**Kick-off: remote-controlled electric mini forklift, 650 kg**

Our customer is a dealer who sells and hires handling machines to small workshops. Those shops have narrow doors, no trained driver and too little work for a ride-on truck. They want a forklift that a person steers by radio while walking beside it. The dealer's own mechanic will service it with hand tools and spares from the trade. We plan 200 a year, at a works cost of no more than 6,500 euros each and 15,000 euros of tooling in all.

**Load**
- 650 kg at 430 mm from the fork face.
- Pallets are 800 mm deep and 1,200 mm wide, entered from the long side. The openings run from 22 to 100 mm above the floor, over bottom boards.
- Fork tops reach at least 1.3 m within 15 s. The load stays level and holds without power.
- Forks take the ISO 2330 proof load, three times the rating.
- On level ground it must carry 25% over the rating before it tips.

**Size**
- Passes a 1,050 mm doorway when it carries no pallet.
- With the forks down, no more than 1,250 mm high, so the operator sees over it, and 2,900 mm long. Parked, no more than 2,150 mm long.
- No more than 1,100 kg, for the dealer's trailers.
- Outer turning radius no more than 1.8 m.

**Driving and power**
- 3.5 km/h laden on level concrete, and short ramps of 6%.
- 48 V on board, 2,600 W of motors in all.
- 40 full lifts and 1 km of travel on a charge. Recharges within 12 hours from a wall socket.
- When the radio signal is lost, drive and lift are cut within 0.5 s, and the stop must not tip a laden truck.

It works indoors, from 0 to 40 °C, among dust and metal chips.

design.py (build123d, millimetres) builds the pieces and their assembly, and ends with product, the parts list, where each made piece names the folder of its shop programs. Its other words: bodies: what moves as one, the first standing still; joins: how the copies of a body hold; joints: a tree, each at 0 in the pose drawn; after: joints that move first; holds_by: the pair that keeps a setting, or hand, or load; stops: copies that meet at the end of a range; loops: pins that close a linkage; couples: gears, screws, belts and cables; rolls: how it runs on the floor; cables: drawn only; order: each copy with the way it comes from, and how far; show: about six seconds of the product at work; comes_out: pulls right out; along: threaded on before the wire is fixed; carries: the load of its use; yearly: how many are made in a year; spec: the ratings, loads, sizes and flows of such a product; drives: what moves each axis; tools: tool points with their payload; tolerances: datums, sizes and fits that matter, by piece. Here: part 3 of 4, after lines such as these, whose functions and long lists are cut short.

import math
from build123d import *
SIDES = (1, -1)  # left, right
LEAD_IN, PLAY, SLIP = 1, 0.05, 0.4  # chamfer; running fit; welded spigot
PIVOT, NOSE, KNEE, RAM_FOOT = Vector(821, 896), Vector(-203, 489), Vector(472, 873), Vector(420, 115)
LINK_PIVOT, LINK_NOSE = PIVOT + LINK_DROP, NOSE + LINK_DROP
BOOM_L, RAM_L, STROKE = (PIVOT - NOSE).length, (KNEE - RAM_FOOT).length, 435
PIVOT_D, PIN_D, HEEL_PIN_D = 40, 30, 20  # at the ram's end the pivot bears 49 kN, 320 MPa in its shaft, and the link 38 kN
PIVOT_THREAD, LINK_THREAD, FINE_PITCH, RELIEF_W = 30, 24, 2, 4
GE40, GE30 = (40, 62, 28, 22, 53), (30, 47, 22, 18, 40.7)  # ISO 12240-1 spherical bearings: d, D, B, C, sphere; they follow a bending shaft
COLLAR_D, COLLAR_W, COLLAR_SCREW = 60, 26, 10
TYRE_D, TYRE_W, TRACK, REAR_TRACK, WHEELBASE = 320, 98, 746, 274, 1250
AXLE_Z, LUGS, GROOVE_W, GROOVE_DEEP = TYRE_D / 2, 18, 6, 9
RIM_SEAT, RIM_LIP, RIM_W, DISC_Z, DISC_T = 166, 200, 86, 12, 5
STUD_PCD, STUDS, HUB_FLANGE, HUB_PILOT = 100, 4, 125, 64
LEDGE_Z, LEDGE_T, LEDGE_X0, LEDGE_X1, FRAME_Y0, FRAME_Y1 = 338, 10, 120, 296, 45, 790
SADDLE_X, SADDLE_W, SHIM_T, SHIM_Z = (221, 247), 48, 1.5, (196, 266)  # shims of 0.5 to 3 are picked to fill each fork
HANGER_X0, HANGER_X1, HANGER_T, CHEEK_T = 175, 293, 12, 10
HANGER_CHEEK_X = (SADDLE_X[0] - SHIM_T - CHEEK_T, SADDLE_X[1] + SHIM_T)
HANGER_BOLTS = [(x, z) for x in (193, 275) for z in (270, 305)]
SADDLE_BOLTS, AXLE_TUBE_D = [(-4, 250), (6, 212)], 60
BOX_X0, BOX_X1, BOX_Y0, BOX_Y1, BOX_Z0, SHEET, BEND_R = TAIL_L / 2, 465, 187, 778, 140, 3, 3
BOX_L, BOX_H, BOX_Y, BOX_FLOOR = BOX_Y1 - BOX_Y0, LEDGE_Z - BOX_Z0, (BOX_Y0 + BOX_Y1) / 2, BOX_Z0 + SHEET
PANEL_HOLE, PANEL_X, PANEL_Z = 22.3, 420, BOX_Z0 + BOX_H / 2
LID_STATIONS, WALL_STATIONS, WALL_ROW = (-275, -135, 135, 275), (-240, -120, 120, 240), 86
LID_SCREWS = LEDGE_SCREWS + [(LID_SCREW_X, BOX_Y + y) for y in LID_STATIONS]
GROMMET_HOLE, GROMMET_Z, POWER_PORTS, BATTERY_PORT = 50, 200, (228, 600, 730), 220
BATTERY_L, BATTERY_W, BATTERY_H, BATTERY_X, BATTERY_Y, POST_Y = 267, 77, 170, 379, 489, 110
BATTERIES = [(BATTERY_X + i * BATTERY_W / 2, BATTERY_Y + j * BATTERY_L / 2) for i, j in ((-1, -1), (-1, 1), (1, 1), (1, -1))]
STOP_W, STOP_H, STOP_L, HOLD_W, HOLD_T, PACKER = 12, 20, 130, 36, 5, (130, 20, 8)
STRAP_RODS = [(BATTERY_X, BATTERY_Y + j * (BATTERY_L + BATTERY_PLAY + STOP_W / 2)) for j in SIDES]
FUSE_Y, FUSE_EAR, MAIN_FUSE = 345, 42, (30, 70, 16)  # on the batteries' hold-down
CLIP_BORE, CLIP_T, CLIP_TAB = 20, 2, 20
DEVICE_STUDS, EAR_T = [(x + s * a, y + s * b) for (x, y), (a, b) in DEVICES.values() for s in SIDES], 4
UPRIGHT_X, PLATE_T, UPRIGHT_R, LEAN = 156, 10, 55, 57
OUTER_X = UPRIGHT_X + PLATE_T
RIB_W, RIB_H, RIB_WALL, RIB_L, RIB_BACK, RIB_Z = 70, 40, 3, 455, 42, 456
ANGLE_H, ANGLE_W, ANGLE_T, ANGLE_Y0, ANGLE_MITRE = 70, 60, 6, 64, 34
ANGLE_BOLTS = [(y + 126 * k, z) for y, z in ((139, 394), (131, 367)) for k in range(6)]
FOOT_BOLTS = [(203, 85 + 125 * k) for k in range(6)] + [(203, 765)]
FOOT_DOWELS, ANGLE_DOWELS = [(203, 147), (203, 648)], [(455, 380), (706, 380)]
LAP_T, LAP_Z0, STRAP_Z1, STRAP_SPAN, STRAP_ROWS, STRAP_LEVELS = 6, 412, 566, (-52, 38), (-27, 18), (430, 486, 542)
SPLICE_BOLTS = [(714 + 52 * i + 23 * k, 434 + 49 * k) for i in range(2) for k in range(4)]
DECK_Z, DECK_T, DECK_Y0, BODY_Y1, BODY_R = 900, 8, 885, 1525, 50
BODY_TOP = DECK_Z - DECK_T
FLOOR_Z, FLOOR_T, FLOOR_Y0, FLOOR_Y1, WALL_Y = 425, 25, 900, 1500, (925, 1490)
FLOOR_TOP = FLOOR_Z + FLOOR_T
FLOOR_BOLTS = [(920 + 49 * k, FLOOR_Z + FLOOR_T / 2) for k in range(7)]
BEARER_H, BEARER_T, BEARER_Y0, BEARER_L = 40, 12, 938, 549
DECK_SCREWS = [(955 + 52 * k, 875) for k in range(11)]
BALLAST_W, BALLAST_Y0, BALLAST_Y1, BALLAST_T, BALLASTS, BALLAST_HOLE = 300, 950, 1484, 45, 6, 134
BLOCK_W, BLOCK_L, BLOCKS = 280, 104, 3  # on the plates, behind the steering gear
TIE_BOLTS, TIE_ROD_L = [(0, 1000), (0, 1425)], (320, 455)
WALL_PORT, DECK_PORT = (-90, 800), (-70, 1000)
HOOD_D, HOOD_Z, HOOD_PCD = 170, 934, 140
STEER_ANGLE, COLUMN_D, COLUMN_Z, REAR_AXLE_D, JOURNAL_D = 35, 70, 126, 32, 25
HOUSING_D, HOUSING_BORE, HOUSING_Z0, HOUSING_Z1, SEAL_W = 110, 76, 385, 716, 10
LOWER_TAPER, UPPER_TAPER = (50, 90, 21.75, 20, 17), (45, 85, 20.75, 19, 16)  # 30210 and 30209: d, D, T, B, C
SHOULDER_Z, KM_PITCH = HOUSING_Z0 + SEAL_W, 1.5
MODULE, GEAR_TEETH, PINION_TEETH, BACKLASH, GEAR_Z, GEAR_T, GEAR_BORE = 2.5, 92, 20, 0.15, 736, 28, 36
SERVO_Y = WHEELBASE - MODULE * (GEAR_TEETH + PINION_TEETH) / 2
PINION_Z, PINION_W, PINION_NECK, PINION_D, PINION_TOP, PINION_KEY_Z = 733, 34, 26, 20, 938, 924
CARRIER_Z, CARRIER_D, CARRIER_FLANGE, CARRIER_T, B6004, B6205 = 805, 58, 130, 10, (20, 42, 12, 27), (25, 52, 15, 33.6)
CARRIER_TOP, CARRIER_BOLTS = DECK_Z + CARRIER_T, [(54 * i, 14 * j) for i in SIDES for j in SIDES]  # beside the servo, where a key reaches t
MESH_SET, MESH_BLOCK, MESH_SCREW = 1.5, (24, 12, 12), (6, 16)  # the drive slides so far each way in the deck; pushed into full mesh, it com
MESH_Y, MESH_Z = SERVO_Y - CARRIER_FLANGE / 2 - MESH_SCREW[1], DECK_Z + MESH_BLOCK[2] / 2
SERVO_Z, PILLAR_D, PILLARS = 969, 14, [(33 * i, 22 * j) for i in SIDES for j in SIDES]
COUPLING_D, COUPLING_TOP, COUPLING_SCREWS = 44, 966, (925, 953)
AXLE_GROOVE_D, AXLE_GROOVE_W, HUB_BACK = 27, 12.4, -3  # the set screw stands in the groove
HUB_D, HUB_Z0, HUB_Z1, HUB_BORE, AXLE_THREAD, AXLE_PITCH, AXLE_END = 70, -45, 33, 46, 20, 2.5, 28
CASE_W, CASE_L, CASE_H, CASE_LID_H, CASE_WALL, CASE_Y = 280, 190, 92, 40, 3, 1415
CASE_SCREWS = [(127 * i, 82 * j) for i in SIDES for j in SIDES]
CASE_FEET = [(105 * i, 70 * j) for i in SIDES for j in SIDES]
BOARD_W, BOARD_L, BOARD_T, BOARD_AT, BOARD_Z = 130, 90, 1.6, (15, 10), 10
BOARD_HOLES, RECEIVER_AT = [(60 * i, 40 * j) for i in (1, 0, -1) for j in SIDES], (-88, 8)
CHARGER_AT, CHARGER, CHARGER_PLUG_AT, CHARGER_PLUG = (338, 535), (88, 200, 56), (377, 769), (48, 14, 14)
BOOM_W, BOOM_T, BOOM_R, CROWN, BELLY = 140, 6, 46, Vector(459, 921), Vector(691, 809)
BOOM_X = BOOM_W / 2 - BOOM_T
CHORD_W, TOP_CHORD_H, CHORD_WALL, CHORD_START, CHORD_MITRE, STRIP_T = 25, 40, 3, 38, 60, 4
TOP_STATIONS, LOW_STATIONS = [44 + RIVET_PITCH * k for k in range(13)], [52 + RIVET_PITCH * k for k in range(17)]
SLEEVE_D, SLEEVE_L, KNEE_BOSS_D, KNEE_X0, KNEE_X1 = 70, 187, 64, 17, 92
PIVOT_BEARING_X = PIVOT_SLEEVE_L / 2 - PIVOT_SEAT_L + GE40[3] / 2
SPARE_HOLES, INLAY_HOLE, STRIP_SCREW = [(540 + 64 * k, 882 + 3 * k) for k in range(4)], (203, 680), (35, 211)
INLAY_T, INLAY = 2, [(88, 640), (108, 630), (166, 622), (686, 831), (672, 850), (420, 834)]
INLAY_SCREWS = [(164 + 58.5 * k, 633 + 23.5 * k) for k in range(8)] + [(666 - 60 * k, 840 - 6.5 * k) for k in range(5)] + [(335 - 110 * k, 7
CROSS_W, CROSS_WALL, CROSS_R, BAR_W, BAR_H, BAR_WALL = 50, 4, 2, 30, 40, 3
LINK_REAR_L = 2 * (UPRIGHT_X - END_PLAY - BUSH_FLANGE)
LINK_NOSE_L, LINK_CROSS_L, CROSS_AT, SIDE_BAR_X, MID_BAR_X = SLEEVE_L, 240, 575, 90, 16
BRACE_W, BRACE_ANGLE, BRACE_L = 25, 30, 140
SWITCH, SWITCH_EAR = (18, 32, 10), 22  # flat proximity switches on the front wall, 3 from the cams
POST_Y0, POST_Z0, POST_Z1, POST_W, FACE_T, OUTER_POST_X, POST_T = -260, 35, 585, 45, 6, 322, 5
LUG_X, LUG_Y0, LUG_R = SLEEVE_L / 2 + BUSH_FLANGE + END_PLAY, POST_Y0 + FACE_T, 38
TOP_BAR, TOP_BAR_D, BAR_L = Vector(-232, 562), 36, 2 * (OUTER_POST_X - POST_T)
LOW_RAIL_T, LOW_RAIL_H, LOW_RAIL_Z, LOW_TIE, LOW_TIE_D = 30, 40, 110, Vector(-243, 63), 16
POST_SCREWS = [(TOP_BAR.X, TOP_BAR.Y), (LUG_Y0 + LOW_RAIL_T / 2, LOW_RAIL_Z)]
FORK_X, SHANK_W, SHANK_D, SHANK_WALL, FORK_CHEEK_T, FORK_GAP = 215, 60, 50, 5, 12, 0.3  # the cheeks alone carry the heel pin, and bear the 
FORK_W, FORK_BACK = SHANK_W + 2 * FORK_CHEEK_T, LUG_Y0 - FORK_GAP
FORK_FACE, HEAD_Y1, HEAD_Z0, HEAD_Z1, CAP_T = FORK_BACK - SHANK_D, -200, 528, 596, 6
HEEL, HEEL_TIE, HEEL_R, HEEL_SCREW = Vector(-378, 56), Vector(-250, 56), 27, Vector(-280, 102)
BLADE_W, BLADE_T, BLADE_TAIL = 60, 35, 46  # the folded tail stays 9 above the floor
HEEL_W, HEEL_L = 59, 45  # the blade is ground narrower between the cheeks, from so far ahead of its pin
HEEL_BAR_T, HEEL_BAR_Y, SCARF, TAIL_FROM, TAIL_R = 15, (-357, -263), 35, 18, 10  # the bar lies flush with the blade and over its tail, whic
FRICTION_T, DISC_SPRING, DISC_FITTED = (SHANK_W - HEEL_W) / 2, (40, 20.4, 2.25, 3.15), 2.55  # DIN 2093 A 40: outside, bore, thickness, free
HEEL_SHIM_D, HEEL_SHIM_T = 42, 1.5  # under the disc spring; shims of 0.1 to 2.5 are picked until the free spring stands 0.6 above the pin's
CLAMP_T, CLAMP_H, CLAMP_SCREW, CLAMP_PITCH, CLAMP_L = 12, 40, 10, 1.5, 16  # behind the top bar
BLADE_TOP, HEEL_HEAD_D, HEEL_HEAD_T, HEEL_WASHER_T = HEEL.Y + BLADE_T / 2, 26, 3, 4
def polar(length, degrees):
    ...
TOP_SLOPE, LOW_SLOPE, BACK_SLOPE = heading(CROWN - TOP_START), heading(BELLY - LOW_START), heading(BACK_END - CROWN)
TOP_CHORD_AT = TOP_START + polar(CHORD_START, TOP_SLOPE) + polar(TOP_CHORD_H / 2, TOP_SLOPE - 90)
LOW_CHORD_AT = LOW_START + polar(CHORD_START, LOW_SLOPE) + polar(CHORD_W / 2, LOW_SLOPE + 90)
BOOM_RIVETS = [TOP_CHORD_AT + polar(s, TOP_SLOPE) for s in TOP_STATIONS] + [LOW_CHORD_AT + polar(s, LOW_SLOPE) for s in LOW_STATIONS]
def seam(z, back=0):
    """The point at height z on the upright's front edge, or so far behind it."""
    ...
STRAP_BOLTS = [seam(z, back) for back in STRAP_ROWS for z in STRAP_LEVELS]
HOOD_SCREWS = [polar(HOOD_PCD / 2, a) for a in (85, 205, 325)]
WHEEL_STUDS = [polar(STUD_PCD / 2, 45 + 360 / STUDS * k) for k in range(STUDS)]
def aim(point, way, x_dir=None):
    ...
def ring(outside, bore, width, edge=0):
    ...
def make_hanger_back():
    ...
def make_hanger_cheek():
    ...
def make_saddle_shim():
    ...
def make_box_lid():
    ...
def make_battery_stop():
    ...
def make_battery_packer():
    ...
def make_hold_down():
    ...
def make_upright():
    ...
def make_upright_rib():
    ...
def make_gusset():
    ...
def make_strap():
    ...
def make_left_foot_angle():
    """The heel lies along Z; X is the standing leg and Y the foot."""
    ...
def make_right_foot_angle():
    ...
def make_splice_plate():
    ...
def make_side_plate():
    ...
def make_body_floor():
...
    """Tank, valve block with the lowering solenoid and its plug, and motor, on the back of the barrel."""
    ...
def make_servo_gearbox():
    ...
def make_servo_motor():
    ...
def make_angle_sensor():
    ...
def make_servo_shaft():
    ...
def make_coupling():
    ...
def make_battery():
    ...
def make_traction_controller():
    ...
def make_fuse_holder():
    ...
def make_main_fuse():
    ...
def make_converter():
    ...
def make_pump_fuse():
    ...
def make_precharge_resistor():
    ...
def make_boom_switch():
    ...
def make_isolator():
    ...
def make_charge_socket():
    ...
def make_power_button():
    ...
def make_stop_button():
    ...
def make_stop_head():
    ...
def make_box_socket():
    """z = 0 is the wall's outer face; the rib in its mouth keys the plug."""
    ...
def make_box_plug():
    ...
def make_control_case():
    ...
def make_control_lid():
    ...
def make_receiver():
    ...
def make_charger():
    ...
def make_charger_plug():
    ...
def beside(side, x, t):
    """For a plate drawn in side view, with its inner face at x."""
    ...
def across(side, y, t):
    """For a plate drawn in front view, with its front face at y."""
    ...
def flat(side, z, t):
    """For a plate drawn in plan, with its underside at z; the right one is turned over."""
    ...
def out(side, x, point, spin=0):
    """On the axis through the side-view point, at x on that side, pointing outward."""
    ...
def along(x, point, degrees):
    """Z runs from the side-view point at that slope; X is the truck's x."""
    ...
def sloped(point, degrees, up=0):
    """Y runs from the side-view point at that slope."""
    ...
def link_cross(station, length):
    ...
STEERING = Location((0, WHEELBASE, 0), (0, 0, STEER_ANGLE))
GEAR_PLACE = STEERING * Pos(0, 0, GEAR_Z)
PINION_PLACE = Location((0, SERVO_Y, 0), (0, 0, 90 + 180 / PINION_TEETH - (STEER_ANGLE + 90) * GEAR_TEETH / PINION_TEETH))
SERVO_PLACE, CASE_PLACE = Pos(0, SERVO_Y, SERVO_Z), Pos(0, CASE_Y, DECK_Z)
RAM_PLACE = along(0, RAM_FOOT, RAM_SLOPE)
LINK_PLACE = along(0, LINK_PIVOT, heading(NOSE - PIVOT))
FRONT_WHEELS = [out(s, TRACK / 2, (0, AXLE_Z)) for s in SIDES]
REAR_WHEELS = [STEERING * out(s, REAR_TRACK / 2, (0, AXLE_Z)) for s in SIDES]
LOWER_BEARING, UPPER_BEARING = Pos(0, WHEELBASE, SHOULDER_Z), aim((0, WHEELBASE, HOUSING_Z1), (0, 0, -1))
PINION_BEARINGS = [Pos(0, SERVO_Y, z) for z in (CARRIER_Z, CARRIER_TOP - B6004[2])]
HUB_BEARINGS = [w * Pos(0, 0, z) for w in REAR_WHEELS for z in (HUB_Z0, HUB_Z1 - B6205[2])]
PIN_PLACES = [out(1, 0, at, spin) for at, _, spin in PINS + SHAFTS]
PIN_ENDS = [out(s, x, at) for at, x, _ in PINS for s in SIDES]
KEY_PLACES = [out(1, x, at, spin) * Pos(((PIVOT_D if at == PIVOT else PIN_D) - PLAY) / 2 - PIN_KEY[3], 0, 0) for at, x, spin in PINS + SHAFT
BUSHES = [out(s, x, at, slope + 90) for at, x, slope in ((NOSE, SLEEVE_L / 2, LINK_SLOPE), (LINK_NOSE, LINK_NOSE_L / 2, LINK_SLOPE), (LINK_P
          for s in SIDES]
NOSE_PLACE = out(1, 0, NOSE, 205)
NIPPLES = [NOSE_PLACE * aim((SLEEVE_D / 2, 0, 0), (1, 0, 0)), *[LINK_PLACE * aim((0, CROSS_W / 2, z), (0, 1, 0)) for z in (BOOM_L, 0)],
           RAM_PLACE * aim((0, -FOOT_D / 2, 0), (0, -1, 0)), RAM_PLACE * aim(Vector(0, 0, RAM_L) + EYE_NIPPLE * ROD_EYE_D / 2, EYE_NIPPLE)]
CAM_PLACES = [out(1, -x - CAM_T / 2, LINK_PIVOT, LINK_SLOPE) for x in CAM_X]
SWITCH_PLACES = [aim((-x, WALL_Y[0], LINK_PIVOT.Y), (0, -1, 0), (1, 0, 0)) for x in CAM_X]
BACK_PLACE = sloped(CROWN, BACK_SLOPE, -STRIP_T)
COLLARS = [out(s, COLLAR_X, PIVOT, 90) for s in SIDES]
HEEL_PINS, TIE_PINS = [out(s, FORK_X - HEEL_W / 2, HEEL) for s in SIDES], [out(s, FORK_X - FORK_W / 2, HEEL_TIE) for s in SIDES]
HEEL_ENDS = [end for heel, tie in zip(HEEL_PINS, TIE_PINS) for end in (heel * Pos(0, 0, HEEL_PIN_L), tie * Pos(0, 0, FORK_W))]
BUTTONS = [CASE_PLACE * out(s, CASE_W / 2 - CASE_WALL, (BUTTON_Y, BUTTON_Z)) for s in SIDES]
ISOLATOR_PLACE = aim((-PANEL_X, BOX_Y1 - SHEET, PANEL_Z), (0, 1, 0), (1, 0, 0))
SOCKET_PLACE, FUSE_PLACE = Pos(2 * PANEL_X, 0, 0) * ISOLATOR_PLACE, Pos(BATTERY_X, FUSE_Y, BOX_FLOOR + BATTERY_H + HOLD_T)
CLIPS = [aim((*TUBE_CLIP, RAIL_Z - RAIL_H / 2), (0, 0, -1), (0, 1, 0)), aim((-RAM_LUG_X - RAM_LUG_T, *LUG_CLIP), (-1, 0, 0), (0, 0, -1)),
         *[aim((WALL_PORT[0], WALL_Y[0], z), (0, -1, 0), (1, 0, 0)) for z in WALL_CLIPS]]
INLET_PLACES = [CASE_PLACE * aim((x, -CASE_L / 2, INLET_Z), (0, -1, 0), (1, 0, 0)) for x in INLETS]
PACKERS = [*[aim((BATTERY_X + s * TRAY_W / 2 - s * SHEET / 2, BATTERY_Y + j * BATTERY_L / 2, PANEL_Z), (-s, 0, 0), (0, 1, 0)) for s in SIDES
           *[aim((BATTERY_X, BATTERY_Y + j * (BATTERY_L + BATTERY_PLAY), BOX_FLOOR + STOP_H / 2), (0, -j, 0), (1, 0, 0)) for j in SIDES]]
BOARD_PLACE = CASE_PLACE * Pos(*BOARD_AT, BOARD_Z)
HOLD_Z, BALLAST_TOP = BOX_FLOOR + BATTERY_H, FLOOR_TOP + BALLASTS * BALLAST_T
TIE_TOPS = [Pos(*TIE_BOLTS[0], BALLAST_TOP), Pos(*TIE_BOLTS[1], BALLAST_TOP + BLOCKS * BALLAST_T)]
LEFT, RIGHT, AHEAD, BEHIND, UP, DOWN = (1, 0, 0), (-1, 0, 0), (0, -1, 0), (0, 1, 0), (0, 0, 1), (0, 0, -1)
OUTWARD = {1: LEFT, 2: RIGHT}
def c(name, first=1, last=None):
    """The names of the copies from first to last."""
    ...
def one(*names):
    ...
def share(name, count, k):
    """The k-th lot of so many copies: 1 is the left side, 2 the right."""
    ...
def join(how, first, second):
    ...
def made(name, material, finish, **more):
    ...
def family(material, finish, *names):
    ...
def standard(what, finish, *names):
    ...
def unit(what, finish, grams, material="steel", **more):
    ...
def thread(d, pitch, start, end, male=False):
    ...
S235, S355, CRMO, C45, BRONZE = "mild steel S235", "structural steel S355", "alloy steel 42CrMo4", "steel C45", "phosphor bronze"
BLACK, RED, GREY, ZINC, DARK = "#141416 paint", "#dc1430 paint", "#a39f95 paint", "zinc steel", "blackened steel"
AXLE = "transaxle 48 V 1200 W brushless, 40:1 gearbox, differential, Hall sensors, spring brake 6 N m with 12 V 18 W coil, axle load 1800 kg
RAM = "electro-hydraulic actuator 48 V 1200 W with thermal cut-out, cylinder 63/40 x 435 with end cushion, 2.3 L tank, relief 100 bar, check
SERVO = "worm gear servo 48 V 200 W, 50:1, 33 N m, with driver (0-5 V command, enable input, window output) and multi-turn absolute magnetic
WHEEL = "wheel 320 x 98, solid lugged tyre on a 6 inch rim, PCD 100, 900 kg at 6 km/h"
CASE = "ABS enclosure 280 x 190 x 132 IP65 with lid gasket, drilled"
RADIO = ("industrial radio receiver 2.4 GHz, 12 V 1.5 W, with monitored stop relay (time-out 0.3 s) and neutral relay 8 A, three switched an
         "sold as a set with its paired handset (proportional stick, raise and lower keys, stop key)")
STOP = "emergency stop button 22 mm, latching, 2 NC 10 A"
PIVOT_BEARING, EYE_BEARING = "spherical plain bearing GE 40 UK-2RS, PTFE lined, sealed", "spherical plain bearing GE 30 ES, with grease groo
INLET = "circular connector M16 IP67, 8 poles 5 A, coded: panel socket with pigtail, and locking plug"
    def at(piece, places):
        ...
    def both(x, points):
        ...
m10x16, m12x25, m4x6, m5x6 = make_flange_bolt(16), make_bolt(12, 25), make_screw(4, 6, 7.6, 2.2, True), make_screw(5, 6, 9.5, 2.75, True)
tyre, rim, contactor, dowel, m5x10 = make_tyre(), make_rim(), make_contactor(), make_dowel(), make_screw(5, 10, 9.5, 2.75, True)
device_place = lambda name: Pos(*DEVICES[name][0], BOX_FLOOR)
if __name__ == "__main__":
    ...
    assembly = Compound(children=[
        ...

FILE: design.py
        *at(m5x10, both(BOX_X1, [(BOX_Y + y, PANEL_Z + WALL_ROW) for y in WALL_STATIONS])),  # Rail screw
        *at(m5x6, both(BOX_X1, [(BOX_Y + y, PANEL_Z - WALL_ROW) for y in WALL_STATIONS])),  # Wall screw
        *at(make_box_lid(), [flat(s, LEDGE_Z, SHEET) for s in SIDES]),  # Box lid
        *at(make_screw(6, 10, 10.5, 3.3, True), [Pos(s * x, y, LEDGE_Z + SHEET) for s in SIDES for x, y in LID_SCREWS]),  # Lid screw
        *at(make_hanger_back(), [across(s, FRAME_Y0 - HANGER_T, HANGER_T) for s in SIDES]),  # Hanger back
        *at(make_hanger_cheek(), [beside(s, x, CHEEK_T) for s in SIDES for x in HANGER_CHEEK_X]),  # Hanger cheek
        *at(m12x25, [aim((s * x, FRAME_Y0 - HANGER_T, z), (0, -1, 0)) for s in SIDES for x, z in HANGER_BOLTS]),  # Hanger bolt
        Pos() * make_transaxle(),  # Transaxle-1
        Pos() * make_traction_motor(),  # Traction motor-1
        Pos() * make_motor_brake(),  # Motor brake-1
        *at(make_half_shaft(), FRONT_WHEELS),  # Half shaft
        *at(make_saddle_shim(), [beside(s, x, SHIM_T) for s in SIDES for x in (SADDLE_X[0] - SHIM_T, SADDLE_X[1])]),  # Saddle shim
        *at(make_bolt(12, 70), both(HANGER_CHEEK_X[1] + CHEEK_T, SADDLE_BOLTS)),  # Saddle bolt
        *at(make_lock_nut(12), [p * Rot(180, 0, 0) for p in both(HANGER_CHEEK_X[0], SADDLE_BOLTS)]),  # Saddle nut
        *at(tyre, FRONT_WHEELS + REAR_WHEELS),  # Tyre
        *at(rim, FRONT_WHEELS + REAR_WHEELS),  # Rim
        *at(make_nut(12), [w * Pos(v.X, v.Y, DISC_Z + DISC_T) for w in FRONT_WHEELS for v in WHEEL_STUDS]),  # Wheel nut
        *at(make_bolt(12, 20), [w * Pos(v.X, v.Y, DISC_Z + DISC_T) for w in REAR_WHEELS for v in WHEEL_STUDS]),  # Wheel bolt
        aim((OUTER_X, ANGLE_Y0, LEDGE_Z), (0, 1, 0), (0, 0, 1)) * make_left_foot_angle(),  # Left foot angle-1
        aim((-OUTER_X, ANGLE_Y0, LEDGE_Z), (0, -1, 0), (0, 0, 1)) * make_right_foot_angle(),  # Right foot angle-1
        *at(dowel, [Pos(s * x, y, LEDGE_Z - LEDGE_T) for s in SIDES for x, y in FOOT_DOWELS]),  # Foot dowel
        *at(m10x16, [Pos(s * x, y, LEDGE_Z + ANGLE_T) for s in SIDES for x, y in FOOT_BOLTS]),  # Foot bolt
        *at(make_upright(), [beside(s, UPRIGHT_X, PLATE_T) for s in SIDES]),  # Upright
        *at(make_upright_rib(), [along(s * (OUTER_X + RIB_H / 2), Vector(seam(RIB_Z, RIB_BACK)) + polar(RIB_W / 2, LEAN - 90), LEAN) for s in SIDES]),  # Upright rib
        *at(make_gusset(), [beside(s, UPRIGHT_X, PLATE_T) for s in SIDES]),  # Gusset
        *at(make_strap(), [beside(s, OUTER_X, LAP_T) for s in SIDES]),  # Strap
        *at(dowel, both(UPRIGHT_X, ANGLE_DOWELS)),  # Angle dowel
        *at(m10x16, both(OUTER_X + ANGLE_T, ANGLE_BOLTS)),  # Angle bolt
        *at(m10x16, both(OUTER_X + LAP_T, STRAP_BOLTS)),  # Strap bolt
        *at(make_splice_plate(), [beside(s, OUTER_X, LAP_T) for s in SIDES]),  # Splice plate
        *at(m10x16, both(OUTER_X + LAP_T, SPLICE_BOLTS)),  # Splice bolt
        *at(make_side_plate(), [beside(s, UPRIGHT_X, PLATE_T) for s in SIDES]),  # Side plate
        *at(make_flange_bolt(30), both(OUTER_X + LAP_T, FLOOR_BOLTS)),  # Floor bolt
        Pos(0, 0, FLOOR_Z) * make_body_floor(),  # Body floor-1
        across(1, WALL_Y[0], PLATE_T) * make_front_wall(),  # Front wall-1
        across(1, WALL_Y[1], PLATE_T) * make_rear_wall(),  # Rear wall-1
        Pos(0, WHEELBASE, HOUSING_Z0) * make_kingpin_housing(),  # Kingpin housing-1
        *at(make_ballast_plate(), [Pos(0, 0, FLOOR_TOP + BALLAST_T * k) for k in range(BALLASTS)]),  # Ballast plate
        *at(make_ballast_block(), [Pos(0, 0, BALLAST_TOP + BALLAST_T * k) for k in range(BLOCKS)]),  # Ballast block
        *at(ring(30, 17, 3), TIE_TOPS),  # Tie washer
        Pos(*TIE_BOLTS[0], FLOOR_Z + TIE_ROD_L[0]) * make_set_screw(16, TIE_ROD_L[0], False),  # Tie rod-1
        Pos(*TIE_BOLTS[1], FLOOR_Z + TIE_ROD_L[1]) * make_set_screw(16, TIE_ROD_L[1], False),  # Rear tie rod-1
        *at(make_lock_nut(16), [p * Pos(0, 0, 3) for p in TIE_TOPS]),  # Tie nut
        Pos(0, 0, BODY_TOP) * make_deck(),  # Deck-1
        *at(make_deck_bearer(), [beside(s, UPRIGHT_X - BEARER_T, BEARER_T) * Pos(BEARER_Y0, BODY_TOP) for s in SIDES]),  # Deck bearer
        *at(make_screw(6, 20, 10.5, 3.3, True), both(OUTER_X, DECK_SCREWS)),  # Deck screw
        aim((0, MESH_Y, MESH_Z), BEHIND, LEFT) * make_mesh_block(),  # Mesh block-1
        aim((0, MESH_Y, MESH_Z), AHEAD, LEFT) * make_set_screw(*MESH_SCREW),  # Mesh screw-1
        Pos(*DECK_PORT, HOOD_Z) * make_cable_hood(),  # Cable hood-1
        *at(make_hood_spacer(), [Pos(*DECK_PORT, DECK_Z) * Pos(v) for v in HOOD_SCREWS]),  # Hood spacer
        *at(make_bolt(8, 45), [Pos(*DECK_PORT, HOOD_Z + SHEET) * Pos(v) for v in HOOD_SCREWS]),  # Hood bolt
        STEERING * make_kingpin(),  # Kingpin-1
        Pos(0, WHEELBASE, HOUSING_Z0) * ring(LOWER_TAPER[1], COLUMN_D, SEAL_W - 2),  # Kingpin seal-1
        LOWER_BEARING * make_cone(LOWER_TAPER),  # Lower cone-1
        LOWER_BEARING * make_cup(LOWER_TAPER),  # Lower cup-1
        UPPER_BEARING * make_cone(UPPER_TAPER),  # Upper cone-1
        UPPER_BEARING * make_cup(UPPER_TAPER),  # Upper cup-1
        Pos(0, WHEELBASE, HOUSING_Z1) * make_slotted_nut(),  # Kingpin nut-1
        STEERING * make_gear_key(),  # Gear key-1
        GEAR_PLACE * make_steering_gear(),  # Steering gear-1
        GEAR_PLACE * Pos(0, 0, GEAR_T) * ring(50, 17, 3),  # Gear washer-1
        GEAR_PLACE * Pos(0, 0, GEAR_T + 3) * make_bolt(16, 30),  # Gear bolt-1
        STEERING * out(1, 0, (0, AXLE_Z)) * make_rear_axle(),  # Rear axle-1
        STEERING * aim((0, 0, AXLE_Z - AXLE_GROOVE_D / 2 - 20), DOWN) * make_set_screw(12, 20),  # Axle set screw-1
        *at(make_rear_hub(), REAR_WHEELS),  # Rear hub
        *at(make_inner_ring(B6205), HUB_BEARINGS),  # Hub inner ring
        *at(make_outer_ring(B6205), HUB_BEARINGS),  # Hub outer ring
        *at(make_hub_spacer(), [w * Pos(0, 0, HUB_Z0 + B6205[2]) for w in REAR_WHEELS]),  # Hub spacer
        *at(make_lock_nut(AXLE_THREAD), [w * Pos(0, 0, HUB_Z1) for w in REAR_WHEELS]),  # Hub nut
        Pos(0, SERVO_Y, CARRIER_Z) * make_pinion_carrier(),  # Pinion carrier-1
        *at(make_inner_ring(B6004), PINION_BEARINGS),  # Pinion inner ring
        *at(make_outer_ring(B6004), PINION_BEARINGS),  # Pinion outer ring
        PINION_BEARINGS[0] * Pos(0, 0, B6004[2]) * make_pinion_spacer(),  # Pinion spacer-1
        PINION_PLACE * make_pinion_shaft(),  # Pinion shaft-1
        PINION_PLACE * make_pinion_key(),  # Pinion key-1
        PINION_PLACE * make_coupling(),  # Coupling-1

        *at(make_set_screw(6, 10), [PINION_PLACE * aim((-PINION_D / 2 - 10, 0, z), (-1, 0, 0)) for z in COUPLING_SCREWS]),  # Coupling screw
        PINION_PLACE * make_servo_shaft(),  # Servo shaft-1
        SERVO_PLACE * make_servo_gearbox(),  # Servo gearbox-1
        SERVO_PLACE * make_servo_motor(),  # Servo motor-1
        SERVO_PLACE * make_angle_sensor(),  # Angle sensor-1
        *at(make_servo_pillar(), [Pos(x, SERVO_Y + y, CARRIER_TOP) for x, y in PILLARS]),  # Servo pillar
        *at(make_screw(8, 80, 13, 8), [aim((x, SERVO_Y + y, DECK_Z), DOWN) for x, y in PILLARS]),  # Servo screw
        *at(ring(16, 8.4, 1.6), [Pos(x, SERVO_Y + y, CARRIER_TOP) for x, y in CARRIER_BOLTS]),  # Carrier washer
        *at(make_screw(8, 20, 13, 8), [Pos(x, SERVO_Y + y, CARRIER_TOP + 1.6) for x, y in CARRIER_BOLTS]),  # Carrier bolt
        *at(make_boom_side(), [beside(s, BOOM_X, BOOM_T) for s in SIDES]),  # Boom side
        *at(make_top_chord(), [along(s * (BOOM_X - CHORD_W / 2), TOP_CHORD_AT, TOP_SLOPE) for s in SIDES]),  # Top chord
        *at(make_low_chord(), [along(s * (BOOM_X - CHORD_W / 2), LOW_CHORD_AT, LOW_SLOPE) for s in SIDES]),  # Low chord
        sloped(TOP_CHORD_AT, TOP_SLOPE, TOP_CHORD_H / 2 - STRIP_T - 2) * make_top_strip(),  # Top strip-1
        sloped(LOW_CHORD_AT, LOW_SLOPE, 2 - CHORD_W / 2) * make_low_strip(),  # Low strip-1
        BACK_PLACE * make_back_strip(),  # Back strip-1
        BACK_PLACE * Pos(*STRIP_SCREW, STRIP_T) * m5x6,  # Strip screw-1
        *at(make_rivet(), both(BOOM_W / 2, BOOM_RIVETS)),  # Boom rivet
        *at(make_inlay(), [beside(s, BOOM_W / 2, INLAY_T) for s in SIDES]),  # Inlay
        *at(make_screw(5, 8, 9.5, 2.75, True), both(BOOM_W / 2 + INLAY_T, INLAY_SCREWS)),  # Inlay screw
        out(1, 0, PIVOT) * make_pivot_sleeve(),  # Pivot sleeve-1
        NOSE_PLACE * make_nose_sleeve(),  # Nose sleeve-1
        *at(make_nipple(), NIPPLES),  # Grease nipple
        *at(make_knee_boss(), both(KNEE_X0, [KNEE])),  # Knee boss
        *at(make_ball_ring(GE40), both(PIVOT_BEARING_X, [PIVOT])),  # Pivot inner ring
        *at(make_socket_ring(GE40), both(PIVOT_BEARING_X, [PIVOT])),  # Pivot outer ring
        *at(make_bush(), BUSHES),  # Bush
        PIN_PLACES[4] * make_pivot_shaft(),  # Pivot shaft-1
        *at(make_collar(), COLLARS),  # Collar
        *at(make_set_screw(COLLAR_SCREW, 10), [p * aim(((PIVOT_D - PLAY) / 2 + 10, 0, COLLAR_W / 2), (1, 0, 0)) for p in COLLARS]),  # Collar screw
        *at(ring(56, 31, 4), both(OUTER_X, [PIVOT])),  # Pivot washer
        *at(make_nut(PIVOT_THREAD, height=PIVOT_THREAD), both(OUTER_X + 4, [PIVOT])),  # Pivot nut
        PIN_PLACES[5] * make_link_shaft(),  # Link shaft-1
        *at(ring(44, 25, 4), both(OUTER_X, [LINK_PIVOT])),  # Link washer
        *at(make_nut(LINK_THREAD, height=LINK_THREAD), both(OUTER_X + 4, [LINK_PIVOT])),  # Link nut
        link_cross(0, LINK_REAR_L) * make_link_rear_tube(),  # Link rear tube-1
        link_cross(CROSS_AT, LINK_CROSS_L) * make_link_cross_tube(),  # Link cross tube-1
        link_cross(BOOM_L, LINK_NOSE_L) * make_link_nose_tube(),  # Link nose tube-1
        CAM_PLACES[0] * make_creep_cam(),  # Creep cam-1
        CAM_PLACES[1] * make_top_cam(),  # Top cam-1
        *at(make_boom_switch(), SWITCH_PLACES),  # Boom switch
        *at(m4x6, [p * Pos(0, s * SWITCH_EAR, CLIP_T) for p in SWITCH_PLACES for s in SIDES]),  # Switch screw
        *at(make_link_side_bar(), [LINK_PLACE * Pos(s * SIDE_BAR_X, 0, CROSS_W / 2) for s in SIDES]),  # Link side bar
        *at(make_link_middle_bar(), [LINK_PLACE * Pos(s * MID_BAR_X, 0, CROSS_AT + CROSS_W / 2) for s in SIDES]),  # Link middle bar
        *at(make_link_brace(), [LINK_PLACE * Rot(0, 0, 90 - 90 * s) * Location((MID_BAR_X + BAR_W / 2 + polar(BRACE_L, BRACE_ANGLE).Y, 0, CROSS_AT + CROSS_W / 2), (0, -BRACE_ANGLE, 0)) for s in SIDES]),  # Link brace
        RAM_PLACE * make_ram_barrel(),  # Ram barrel-1
        RAM_PLACE * make_ram_rod(),  # Ram rod-1
        RAM_PLACE * make_power_pack(),  # Power pack-1
        out(1, 0, KNEE) * make_ball_ring(GE30),  # Eye inner ring-1
        out(1, 0, KNEE) * make_socket_ring(GE30),  # Eye outer ring-1
        PIN_PLACES[0] * make_ram_pin(),  # Ram pin-1
        PIN_PLACES[1] * make_knee_pin(),  # Knee pin-1
        *at(make_carriage_pin(), PIN_PLACES[2:4]),  # Carriage pin
        *at(make_pin_key(), KEY_PLACES),  # Pin key
        *at(ring(37, 13, 3), PIN_ENDS),  # Pin washer
        *at(m12x25, [p * Pos(0, 0, 3) for p in PIN_ENDS]),  # Pin bolt
        *at(make_carriage_lug(), [beside(s, LUG_X, PLATE_T) for s in SIDES]),  # Carriage lug
        *at(make_carriage_face(), [Pos(s * (LUG_X + PLATE_T - POST_W / 2), POST_Y0 + FACE_T / 2, POST_Z0) for s in SIDES]),  # Carriage face
        out(1, 0, TOP_BAR) * make_top_bar(),  # Top bar-1
        out(1, 0, POST_SCREWS[1]) * make_low_rail(),  # Low rail-1
        out(1, 0, LOW_TIE) * make_low_tie(),  # Low tie-1
        Location((OUTER_POST_X, POST_Y0, POST_Z0), (0, 180, 0)) * make_left_post(),  # Left post-1
        Pos(-OUTER_POST_X, POST_Y0, POST_Z0) * make_right_post(),  # Right post-1
        *at(make_screw(10, 20, 17.5, 5.5, True), both(OUTER_POST_X, POST_SCREWS)),  # Post screw
        *at(make_fork_shank(), [Pos(s * FORK_X, FORK_FACE + SHANK_D / 2, BLADE_TOP) for s in SIDES]),  # Fork shank
        *at(make_fork_cheek(), [beside(s, FORK_X + SHANK_W / 2, FORK_CHEEK_T) for s in SIDES]),  # Fork cheek
        *at(make_inner_cheek(), [beside(s, FORK_X - FORK_W / 2, FORK_CHEEK_T) for s in SIDES]),  # Inner cheek
        *at(make_heel_bar(), [Pos(s * FORK_X, HEEL_BAR_Y[0], BLADE_TOP) for s in SIDES]),  # Heel bar
        *at(make_fork_cap(), [Pos(s * FORK_X, FORK_FACE, HEAD_Z1) for s in SIDES]),  # Fork cap
        *at(make_heel_block(), [Pos(s * FORK_X, FORK_FACE + SHANK_D / 2, BLADE_TOP) for s in SIDES]),  # Heel block
        *at(make_clamp_block(), [aim((s * FORK_X, HEAD_Y1 - CLAMP_T, TOP_BAR.Y), BEHIND, LEFT) for s in SIDES]),  # Clamp block
        *at(make_bolt(CLAMP_SCREW, CLAMP_L), [aim((s * FORK_X, TOP_BAR.X + TOP_BAR_D / 2 + CLAMP_L, TOP_BAR.Y), BEHIND, LEFT) for s in SIDES]),  # Clamp screw
        *at(ring(34, 20.2, FRICTION_T), both(FORK_X + HEEL_W / 2, [HEEL])),  # Friction washer
        *at(ring(HEEL_SHIM_D, 20.2, HEEL_SHIM_T), both(FORK_X + FORK_W / 2, [HEEL])),  # Heel shim
        *at(make_disc_spring(), both(FORK_X + FORK_W / 2 + HEEL_SHIM_T, [HEEL])),  # Disc spring
        *at(make_bolt(8, 30), [out(j, j * s * FORK_X + FORK_W / 2, HEEL_SCREW) for s in SIDES for j in SIDES]),  # Cheek bolt
        *at(make_blade(), [beside(s, FORK_X - BLADE_W / 2, BLADE_W) * Pos(HEEL) for s in SIDES]),  # Blade
        *at(make_heel_pin(), HEEL_PINS),  # Heel pin
        *at(make_tie_pin(), TIE_PINS),  # Tie pin
        *at(ring(23, 8.4, HEEL_WASHER_T), HEEL_ENDS),  # Heel washer
        *at(make_bolt(8, 16), [p * Pos(0, 0, HEEL_WASHER_T) for p in HEEL_ENDS]),  # Heel bolt
        *at(make_battery(), [Pos(x, y, BOX_FLOOR) for x, y in BATTERIES]),  # Battery
        Pos(BATTERY_X, BATTERY_Y, HOLD_Z) * make_hold_down(),  # Hold down-1
        *at(make_battery_stop(), [Pos(x, y, BOX_FLOOR) for x, y in STRAP_RODS]),  # Battery stop
        *at(make_battery_packer(), PACKERS),  # Battery packer
        *at(make_set_screw(6, 180, False), [Pos(x, y, BOX_FLOOR + 184) for x, y in STRAP_RODS]),  # Battery rod
        *at(make_lock_nut(6), [Pos(x, y, HOLD_Z + HOLD_T) for x, y in STRAP_RODS]),  # Battery nut
        device_place("Traction controller") * make_traction_controller(),  # Traction controller-1
        device_place("Main contactor") * contactor,  # Main contactor-1
        device_place("Pump contactor") * contactor,  # Pump contactor-1
        device_place("Fuse holder") * make_fuse_holder(),  # Fuse holder-1
        device_place("Converter") * make_converter(),  # Converter-1
        device_place("Pump fuse") * make_pump_fuse(),  # Pump fuse-1
        device_place("Precharge resistor") * make_precharge_resistor(),  # Precharge resistor-1
        *at(make_stud(), [Pos(x, y, BOX_Z0) for x, y in DEVICE_STUDS]),  # Device stud
        *at(make_lock_nut(5), [Pos(x, y, BOX_FLOOR + EAR_T) for x, y in DEVICE_STUDS]),  # Device nut
        FUSE_PLACE * make_main_fuse(),  # Main fuse-1
        *at(m4x6, [FUSE_PLACE * Pos(0, s * FUSE_EAR, CLIP_T) for s in SIDES]),  # Fuse screw
        *at(make_cable_clip(), CLIPS),  # Cable clip
        *at(m4x6, [p * Pos(CLIP_TAB, 0, CLIP_T) for p in CLIPS]),  # Clip screw
        ISOLATOR_PLACE * make_isolator(),  # Isolator-1
        *at(make_grommet(GROMMET_HOLE, SHEET), [out(1, BOX_X0, (BATTERY_PORT, GROMMET_Z))] + [out(-1, BOX_X0, (y, GROMMET_Z)) for y in POWER_PORTS]),  # Box grommet
        SOCKET_PLACE * make_charge_socket(),  # Charge socket-1
        aim((WALL_PORT[0], WALL_Y[0], WALL_PORT[1]), (0, 1, 0)) * make_grommet(GROMMET_HOLE, PLATE_T),  # Wall grommet-1
        Pos(*DECK_PORT, BODY_TOP) * make_grommet(GROMMET_HOLE, DECK_T),  # Deck grommet-1
        CASE_PLACE * make_control_case(),  # Control case-1
        CASE_PLACE * Location((0, 0, CASE_H + CASE_LID_H), (180, 0, 0)) * make_control_lid(),  # Control lid-1
        *at(ring(10, 5.3, 1), [CASE_PLACE * Pos(x, y, CASE_WALL) for x, y in CASE_FEET]),  # Sealing washer
        *at(m5x10, [CASE_PLACE * Pos(x, y, CASE_WALL + 1) for x, y in CASE_FEET]),  # Case screw
        *at(make_screw(4, 20, 8, 3.1, True), [CASE_PLACE * Pos(x, y, CASE_H + 8) for x, y in CASE_SCREWS]),  # Cover screw
        BOARD_PLACE * make_relay_board(),  # Relay board-1
        *at(make_screw(3, 8, 5.6, 2.4, True), [BOARD_PLACE * Pos(x, y, BOARD_T) for x, y in BOARD_HOLES]),  # Board screw
        CASE_PLACE * Pos(*RECEIVER_AT, CASE_WALL) * make_receiver(),  # Receiver-1
        BUTTONS[0] * make_power_button(),  # Power button-1
        BUTTONS[1] * make_stop_button(),  # Stop button-1
        BUTTONS[1] * make_stop_head(),  # Stop head-1
        BUTTONS[0] * Pos(0, 0, CASE_WALL) * ring(30, 22, 6, 0.5),  # Button ring-1
        *at(ring(30, 22, 6, 0.5), [p * Pos(0, 0, SHEET) for p in (BUTTONS[1], ISOLATOR_PLACE, SOCKET_PLACE)]),  # Ring nut
        *at(make_box_socket(), INLET_PLACES),  # Box socket
        *at(make_box_plug(), INLET_PLACES),  # Box plug
        *at(make_nut(16, 20, 4), [p * Pos(0, 0, -CASE_WALL - 4) for p in INLET_PLACES]),  # Socket nut
        Pos(*CHARGER_AT, LEDGE_Z + SHEET) * make_charger(),  # Charger-1
        Pos(*CHARGER_PLUG_AT, LEDGE_Z + SHEET) * make_charger_plug(),  # Charger plug-1
    ])

product = {
    "name": "Radio-controlled boom forklift, 650 kg",
    "yearly": 200,
    "pieces": {
        **family(S235, BLACK, "Frame rail", "Middle tube", "Tail tube", "Front plate", "Ledge", "Box wall", "Battery tray", "Power tray", "Lid rail", "Box lid", "Hold down",
                 "Side plate", "Front wall", "Rear wall", "Ballast plate", "Ballast block", "Deck", "Deck bearer", "Mesh block", "Cable hood", "Left post", "Right post", "Fork cap", "Low tie", "Creep cam", "Top cam"),
        **made("Body floor", S235, BLACK, threads=[thread(16, 2, (x, y, 0), (x, y, FLOOR_T)) for x, y in TIE_BOLTS]),
        **made("Battery stop", S235, BLACK, threads=[thread(6, 1, (0, 0, 0), (0, 0, STOP_H))]),
        **made("Saddle shim", S235, ZINC),
        **family(S355, BLACK, "Ram lug", "Hanger back", "Hanger cheek", "Left foot angle", "Right foot angle", "Strap", "Splice plate", "Kingpin housing",
                 "Link rear tube", "Link cross tube", "Link nose tube", "Link side bar", "Link middle bar", "Link brace",
                 "Carriage lug", "Carriage face", "Top bar", "Low rail", "Fork shank", "Fork cheek", "Inner cheek", "Heel bar", "Heel block", "Clamp block"),
        **family(S355, RED, "Upright", "Upright rib", "Gusset"),
        **made("Inlay", S235, RED),
        **family(S355, GREY, "Boom side", "Top chord", "Low chord", "Top strip", "Low strip", "Back strip", "Pivot sleeve", "Nose sleeve", "Knee boss"),
        **made("Blade", CRMO, "#2c2e32 paint"),
        **family(CRMO, ZINC, "Knee pin", "Ram pin", "Carriage pin", "Heel pin", "Tie pin", "Pivot shaft", "Link shaft"),
        **family(CRMO, DARK, "Kingpin", "Rear axle", "Pinion shaft"),
        **family(C45, DARK, "Steering gear", "Rear hub", "Hub spacer", "Pinion spacer", "Pinion carrier", "Collar", "Servo pillar", "Hood spacer"),
        **made("Bush", BRONZE, "bronze"),
        **made("Battery packer", "foam", "black rubber"),
        **made("Relay board", "FR4", "green plastic"),
        **standard("ISO7380 M5x10", ZINC, "Case screw"),
        **standard("ISO7380 M5x10", DARK, "Rail screw"),
        **standard("ISO7380 M5x6", DARK, "Wall screw"),
        **standard("ISO7380 M5x6", ZINC, "Strip screw"),
        **standard("ISO2338 8x16", "steel", "Foot dowel", "Angle dowel"),
        **standard("NYLON M5", "white plastic", "Sealing washer"),
        **standard("ISO7380 M5x8", ZINC, "Inlay screw"),
        **standard("ISO7380 M4x6", DARK, "Fuse screw", "Clip screw", "Switch screw"),
        **standard("STUD M5x15", DARK, "Device stud"),
        **standard("ISO7040 M5", ZINC, "Device nut"),
        **standard("ISO7380 M6x10", ZINC, "Lid screw"),
        **standard("ISO7380 M6x20", DARK, "Deck screw"),
        **standard("ISO7380 M10x20", DARK, "Post screw"),
        **standard("ISO7045 M4x20", ZINC, "Cover screw"),
        **standard("ISO7045 M3x8", ZINC, "Board screw"),
        **standard("ISO4762 M8x80", DARK, "Servo screw"),
        **standard("ISO4762 M8x20", DARK, "Carrier bolt"),
        **standard("ISO7089 M8", DARK, "Carrier washer"),
        **standard("ROD M6x180", ZINC, "Battery rod"),
        **standard("ISO4017 M8x16", ZINC, "Heel bolt"),
        **standard("ISO4017 M8x30", ZINC, "Cheek bolt"),
        **standard("ISO4017 M8x45", ZINC, "Hood bolt"),
        **standard("ISO4017 M10x16", DARK, "Clamp screw"),
        **standard("ISO4017 M12x20", ZINC, "Wheel bolt"),
        **standard("ISO4017 M12x25", ZINC, "Hanger bolt", "Pin bolt"),
        **standard("ISO4017 M12x70", DARK, "Saddle bolt"),
        **standard("ISO4017 M16x30", ZINC, "Gear bolt"),
        **standard("ROD M16x320", ZINC, "Tie rod"),
        **standard("ROD M16x455", ZINC, "Rear tie rod"),
        **standard("ISO7040 M16", ZINC, "Tie nut"),
        **standard("ISO4026 M6x10", DARK, "Coupling screw"),
        **standard("ISO4026 M6x16", DARK, "Mesh screw"),
        **standard("ISO4026 M10x10", DARK, "Collar screw"),
        **standard("ISO4026 M12x20", DARK, "Axle set screw"),
        **standard("ISO7040 M6", ZINC, "Battery nut"),
        **standard("ISO4032 M12", ZINC, "Wheel nut"),
        **standard("ISO7040 M12", ZINC, "Saddle nut"),
        **standard("ISO7040 M20", ZINC, "Hub nut"),
        **standard("ISO7089 M16", ZINC, "Tie washer"),
        **standard("ISO7089 M24", ZINC, "Link washer"),
        **standard("BEARING 6205", "steel", "Hub inner ring", "Hub outer ring"),
        **standard("BEARING 6004", "steel", "Pinion inner ring", "Pinion outer ring"),
        **{name: unit(f"flange bolt DIN 6921 M10x{length} 10.9", finish, grams, threads=[thread(10, 1.5, (0, 0, 0), (0, 0, -length), True)]) for name, length, finish, grams in (
            ("Foot bolt", 16, DARK, 26), ("Angle bolt", 16, DARK, 26), ("Strap bolt", 16, DARK, 26), ("Splice bolt", 16, ZINC, 26), ("Floor bolt", 30, DARK, 33))},
        "Pivot inner ring": unit(PIVOT_BEARING, "chrome", 160),
        "Pivot outer ring": unit(PIVOT_BEARING, "steel", 150),
        "Eye inner ring": unit(EYE_BEARING, "steel", 80),
        "Eye outer ring": unit(EYE_BEARING, "steel", 75),
        "Pin key": unit("flat parallel key DIN 6885-3 B 8 x 5 x 10", "steel", 3),
        "Disc spring": unit("disc spring DIN 2093 A 40 x 20.4 x 2.25, free height 3.15, 6.5 kN", DARK, 16, "spring steel"),
        "Pivot nut": unit("all-metal lock nut DIN 980 V M30x2", ZINC, 260, threads=[thread(PIVOT_THREAD, FINE_PITCH, (0, 0, 0), (0, 0, PIVOT_THREAD))]),
        "Link nut": unit("all-metal lock nut DIN 980 V M24x2", ZINC, 120, threads=[thread(LINK_THREAD, FINE_PITCH, (0, 0, 0), (0, 0, LINK_THREAD))]),
        "Boom rivet": unit("structural blind rivet 4.8 x 14, steel, grip 6 to 11, 6 kN in shear", ZINC, 3, set=True),
        "Pivot washer": unit("washer 31 x 56 x 4", ZINC, 54),
        "Pin washer": unit("washer DIN 9021 13 x 37 x 3", ZINC, 22),
        "Heel shim": unit("pin shim washers 20.2 x 42, a pack of 1.5 nominal, in steps of 0.1", DARK, 13),
        "Heel washer": unit("hardened washer DIN 6340 8.4 x 23 x 4", ZINC, 11),
        "Friction washer": unit("friction washer 20.2 x 34 x 0.5, resin-bonded brake lining, friction 0.35", "black plastic", 1, "phenolic laminate"),
        "Gear washer": unit("washer DIN 9021 17 x 50 x 3", ZINC, 41),
        "Gear key": unit("parallel key DIN 6885 AB 10 x 8 x 25", "steel", 15),
        "Pinion key": unit("parallel key DIN 6885 A 6 x 6 x 20", "steel", 5),
        "Kingpin nut": unit("self-locking bearing nut KM9 M45x1.5", "steel", 120, threads=[thread(UPPER_TAPER[0], KM_PITCH, (0, 0, 0), (0, 0, 10))]),
        "Kingpin seal": unit("shaft seal 70 x 90 x 8 NBR", "black rubber", 40, "rubber NBR"),
        "Lower cone": unit("taper roller bearing 30210", "steel", 350),
        "Lower cup": unit("taper roller bearing 30210", "steel", 190),
        "Upper cone": unit("taper roller bearing 30209", "steel", 310),
        "Upper cup": unit("taper roller bearing 30209", "steel", 170),
        "Grease nipple": unit("grease nipple DIN 71412 A M6", ZINC, 3, threads=[thread(6, 1, (0, 0, 0), (0, 0, -6), True)]),
        "Coupling": unit("ribbed sleeve coupling, bore 20, keyway 6, 80 N m", DARK, 400, threads=[thread(6, 1, (-COUPLING_D / 2, 0, z), (-PINION_D / 2, 0, z)) for z in COUPLING_SCREWS]),
        "Tyre": unit(WHEEL, "#35332f rubber", 5500, "rubber NR"),
        "Rim": unit(WHEEL, BLACK, 2600),
        "Transaxle": unit(AXLE, BLACK, 17000),
        "Traction motor": unit(AXLE, BLACK, 7500),
        "Motor brake": unit(AXLE, "aluminium", 1600),
        "Half shaft": unit(AXLE, ZINC, 3200, threads=[thread(12, 1.75, (v.X, v.Y, DISC_Z), (v.X, v.Y, DISC_Z + 24), True) for v in WHEEL_STUDS]),
        "Ram barrel": unit(RAM, BLACK, 9900, threads=[thread(6, 1, (0, -FOOT_D / 2, 0), (0, 8 - FOOT_D / 2, 0))]),
        "Ram rod": unit(RAM, "chrome", 7500, threads=[thread(6, 1, *(Vector(0, 0, RAM_L) + EYE_NIPPLE * (ROD_EYE_D / 2 - deep) for deep in (0, 8)))]),
        "Power pack": unit(RAM, BLACK, 12000),
        "Servo gearbox": unit(SERVO, "#4a4d52 paint", 2400, "aluminium", threads=[thread(8, 1.25, (x, y, 0), (x, y, 18)) for x, y in PILLARS]),
        "Servo motor": unit(SERVO, BLACK, 1300),
        "Angle sensor": unit(SERVO, "#cfcfc8 plastic", 300, "ABS"),
        "Servo shaft": unit(SERVO, "steel", 220),
        "Battery": unit("sealed lead-acid battery 6-DZF-32, 12 V 32 Ah", "#2f3a33 plastic", 9600, "ABS"),
        "Traction controller": unit("brushless motor controller 48 V 60 A with enable input, throttle ramp and low-side brake output", "aluminium", 1100, "aluminium"),
        "Main contactor": unit("DC contactor 48 V 150 A with mirror contact, coil 12 V 8 W", "black plastic", 550, "bakelite"),
        "Pump contactor": unit("DC contactor 48 V 100 A, coil 12 V 8 W", "black plastic", 550, "bakelite"),
        "Main fuse": unit("covered fuse holder, two bolt-down fuses 80 V: main 80 A, charging 10 A", "black plastic", 70, "PA6-GF30"),
        "Fuse holder": unit("fuse holder with minus post, two blade fuses 80 V: converter 5 A, servo 10 A", "black plastic", 110, "PA6-GF30"),
        "Pump fuse": unit("covered fuse holder, bolt-down fuse 80 V 40 A", "black plastic", 50, "PA6-GF30"),
        "Precharge resistor": unit("aluminium-housed resistor 100 ohm 50 W", "aluminium", 35, "aluminium"),
        "Boom switch": unit("flat inductive proximity switch 10-30 V, PNP NO 200 mA, range 5 mm, IP67, with plug lead", "black plastic", 30, "PBT-GF30"),
        "Converter": unit("DC-DC converter 36-72 V to 12 V 10 A, current-limited", "aluminium", 300, "aluminium"),
        "Isolator": unit("battery isolator switch 48 V 150 A, 22 mm", "red plastic", 180, "PA6-GF30", threads=[thread(22, 1, (0, 0, 0), (0, 0, 11), True)]),
        "Power button": unit("push button switch 22 mm, green, momentary, 5 A", "#1f9d55 plastic", 45, "PC", threads=[thread(22, 1, (0, 0, 0), (0, 0, 11), True)]),
        "Stop button": unit(STOP, "yellow plastic", 45, "PC", threads=[thread(22, 1, (0, 0, 0), (0, 0, 11), True)]),
        "Stop head": unit(STOP, "red plastic", 15, "PC"),
        "Button ring": unit("panel ring nut M22x1, green", "#1f7a48 plastic", 3, "PA6", threads=[thread(22, 1, (0, 0, 0), (0, 0, 6))]),
        "Ring nut": unit("panel ring nut M22x1", "black plastic", 3, "PA6", threads=[thread(22, 1, (0, 0, 0), (0, 0, 6))]),
        "Box socket": unit(INLET, "black plastic", 12, "PA6", threads=[thread(16, 1.5, (0, 0, 0), (0, 0, -8), True)]),
        "Box plug": unit(INLET, "black plastic", 10, "PA6"),
        "Socket nut": unit("panel lock nut M16x1.5", "black plastic", 2, "PA6", threads=[thread(16, 1.5, (0, 0, 0), (0, 0, 4))]),
        "Box grommet": unit("grommet 50 x 3", "black rubber", 6, "rubber EPDM"),
        "Charge socket": unit("shrouded panel socket 22 mm, 2 poles, 60 V 30 A, with its plug", "black plastic", 30, "PA6", threads=[thread(22, 1, (0, 0, 0), (0, 0, 11), True)]),
        "Cable clip": unit("P-clip 20 mm, hole 4.5", "black plastic", 3, "PA6"),
        "Wall grommet": unit("grommet 50 x 10", "black rubber", 10, "rubber EPDM"),
        "Deck grommet": unit("grommet 50 x 8", "black rubber", 9, "rubber EPDM"),
        "Control case": unit(CASE, "#dcd8cb plastic", 600, "ABS", threads=[thread(4, 0.7, (x, y, CASE_H), (x, y, CASE_H - 16)) for x, y in CASE_SCREWS]
                             + [thread(3, 0.5, (x + BOARD_AT[0], y + BOARD_AT[1], BOARD_Z), (x + BOARD_AT[0], y + BOARD_AT[1], 2)) for x, y in BOARD_HOLES]),
        "Control lid": unit("lid of the " + CASE, "#dcd8cb plastic", 340, "ABS"),
        "Receiver": unit(RADIO, "black plastic", 180, "ABS"),  # the handset is with the operator
        "Charger": unit("lead-acid battery charger 48 V 4 A, double-insulated and fused", "black plastic", 700, "ABS"),
        "Charger plug": unit("in-line plug and socket, 2 poles, 60 V 10 A", "white plastic", 12, "PA6"),
    },

    "bodies": {
        "frame": [],
        **{f"{side} wheel": [f"Half shaft-{k}", f"Tyre-{k}", f"Rim-{k}", *share("Wheel nut", STUDS, k)] for k, side in ((1, "left"), (2, "right"))},
        "steering": one("Kingpin", "Lower cone", "Upper cone", "Kingpin nut", "Gear key", "Steering gear", "Gear washer", "Gear bolt", "Rear axle", "Axle set screw")
        + c("Hub inner ring", 1, 4) + c("Hub spacer", 1, 2) + c("Hub nut", 1, 2),
        **{f"{side} rear wheel": [f"Rear hub-{k}", f"Tyre-{k + 2}", f"Rim-{k + 2}", *share("Hub outer ring", 2, k), *share("Wheel bolt", STUDS, k)] for k, side in ((1, "left"), (2, "right"))},
        "pinion": one("Pinion shaft", "Pinion spacer", "Pinion key", "Coupling", "Servo shaft") + c("Pinion inner ring", 1, 2) + c("Coupling screw", 1, 2),
        "barrel": one("Ram barrel", "Power pack") + c("Bush", 7, 8) + c("Grease nipple", 4),
        "rod": one("Ram rod", "Eye outer ring") + c("Grease nipple", 5),
        "boom": [n for name in ("Boom side", "Top chord", "Low chord", "Inlay", "Knee boss", "Pivot outer ring", "Bush") for n in c(name, 1, 2)]
        + one("Top strip", "Low strip", "Back strip", "Strip screw", "Pivot sleeve", "Nose sleeve", "Grease nipple", "Knee pin", "Eye inner ring") + c("Pin key", 2) + c("Pin washer", 3, 4) + c("Pin bolt", 3, 4)
        + c("Boom rivet", 1, 2 * len(BOOM_RIVETS)) + c("Inlay screw", 1, 2 * len(INLAY_SCREWS)),
        "link": one("Link rear tube", "Link cross tube", "Link nose tube", "Creep cam", "Top cam") + c("Link side bar", 1, 2) + c("Link middle bar", 1, 2) + c("Link brace", 1, 2)
        + c("Bush", 3, 6) + c("Grease nipple", 2, 3),
        "carriage": one("Top bar", "Low rail", "Low tie", "Left post", "Right post") + c("Carriage lug", 1, 2) + c("Carriage face", 1, 2) + c("Carriage pin", 1, 2) + c("Post screw", 1, 4)
        + c("Pin key", 3, 4) + c("Pin washer", 5, 8) + c("Pin bolt", 5, 8),
        **{f"{side} fork": [f"{name}-{k}" for name in ("Fork shank", "Fork cheek", "Inner cheek", "Fork cap", "Heel bar", "Heel block", "Clamp block", "Heel pin", "Heel shim", "Disc spring", "Tie pin")]
           + [n for name in ("Cheek bolt", "Heel washer", "Heel bolt") for n in share(name, 2, k)] for k, side in ((1, "left"), (2, "right"))},
        "left clamp": ["Clamp screw-1"],
        "right clamp": ["Clamp screw-2"],
        "left blade": ["Blade-1", "Friction washer-1"],
        "right blade": ["Blade-2", "Friction washer-2"],
    },
    # All welds are MAG fillets, the long ones stitched 40 in 100; each pair of bores is finished by one tool after welding, and the weldments are then painted.
    # Screws in tapped steel take thread locker, all but the lid, rail and clamp screws.
    "joins": [
        *join("weld", c("Frame rail", 1, 4), one("Tail tube")),
        *join("weld", ["Frame rail-1", "Frame rail-3"], one("Middle tube")),
        *join("weld", c("Ram lug", 1, 2), one("Middle tube", "Tail tube")),
        *[j for k, tray_name in ((1, "Battery tray"), (2, "Power tray")) for j in (
            *join("weld", share("Frame rail", 2, k), [f"Front plate-{k}", f"Ledge-{k}"]),
            *join("weld", one(tray_name), [f"Frame rail-{2 * k}", f"Box wall-{k}"]),
            *join("weld", [f"Hanger back-{k}"], share("Hanger cheek", 2, k)),
            *join("weld", [f"Upright-{k}"], [f"Upright rib-{k}"]),
            *join("weld", [f"Boom side-{k}"], one("Pivot sleeve", "Nose sleeve", "Back strip") + [f"Knee boss-{k}"]),
            *join("weld", [f"Link side bar-{k}"], one("Link rear tube", "Link cross tube")),
            *join("weld", [f"Link middle bar-{k}"], one("Link nose tube", "Link cross tube")),
            *join("weld", [f"Link brace-{k}"], [f"Link middle bar-{k}", "Link cross tube-1"]),
            *join("weld", [f"Carriage lug-{k}"], one("Top bar", "Low rail", "Low tie") + [f"Carriage face-{k}"]),
            *join("weld", [f"Fork cheek-{k}", f"Inner cheek-{k}"], [f"Fork shank-{k}", f"Fork cap-{k}", f"Heel bar-{k}", f"Clamp block-{k}"]),
            *join("weld", [f"Fork shank-{k}"], [f"Heel block-{k}", f"Heel bar-{k}"]),
            *join("glue", [f"Friction washer-{k}"], [f"Blade-{k}"]),
            *join("press", share("Foot dowel", len(FOOT_DOWELS), k), [f"Ledge-{k}"]),
            *join("press", share("Angle dowel", len(ANGLE_DOWELS), k), [f"Upright-{k}"]),
            *join("press", share("Hub outer ring", 2, k), [f"Rear hub-{k}"]))],
        *[[rivet, f"{'Top' if n < len(TOP_STATIONS) else 'Low'} chord-{k}", "stake"] for k in OUTWARD for n, rivet in enumerate(share("Boom rivet", len(BOOM_RIVETS), k))],
        *join("press", one("Power tray"), c("Device stud", 1, len(DEVICE_STUDS))),
        *join("weld", one("Body floor"), one("Front wall", "Rear wall", "Kingpin housing")),
        *join("weld", one("Deck"), c("Deck bearer", 1, 2) + one("Mesh block")),
        *join("weld", one("Top strip"), c("Top chord", 1, 2)),
        *join("weld", one("Low strip"), c("Low chord", 1, 2)),
        *join("weld", one("Link rear tube"), one("Creep cam", "Top cam")),
        *join("press", one("Pivot sleeve"), c("Pivot outer ring", 1, 2)),
        *join("press", one("Ram rod"), one("Eye outer ring")),
        *[j for k, name in enumerate(("Nose sleeve", "Link nose tube", "Link rear tube", "Ram barrel"), 1) for j in join("press", one(name), share("Bush", 2, k))],
        *join("press", one("Kingpin housing"), one("Lower cup", "Upper cup", "Kingpin seal")),
        *join("press", one("Kingpin"), one("Lower cone")),
        *join("press", one("Pinion carrier"), c("Pinion outer ring", 1, 2)),
        *join("weld", one("Battery tray"), c("Battery stop", 1, 2)),
        *[[f"Battery packer-{k}", on, "glue"] for k, on in enumerate(2 * one("Box wall") + 2 * one("Battery tray") + c("Battery stop", 1, 2), 1)],
        ["Receiver-1", "Control case-1", "glue"],  # foam tape
        ["Charger-1", "Box lid-1", "rests"],  # it only lies there, and is taken off for work
        ["Charger plug-1", "Box lid-1", "rests"],
    ],
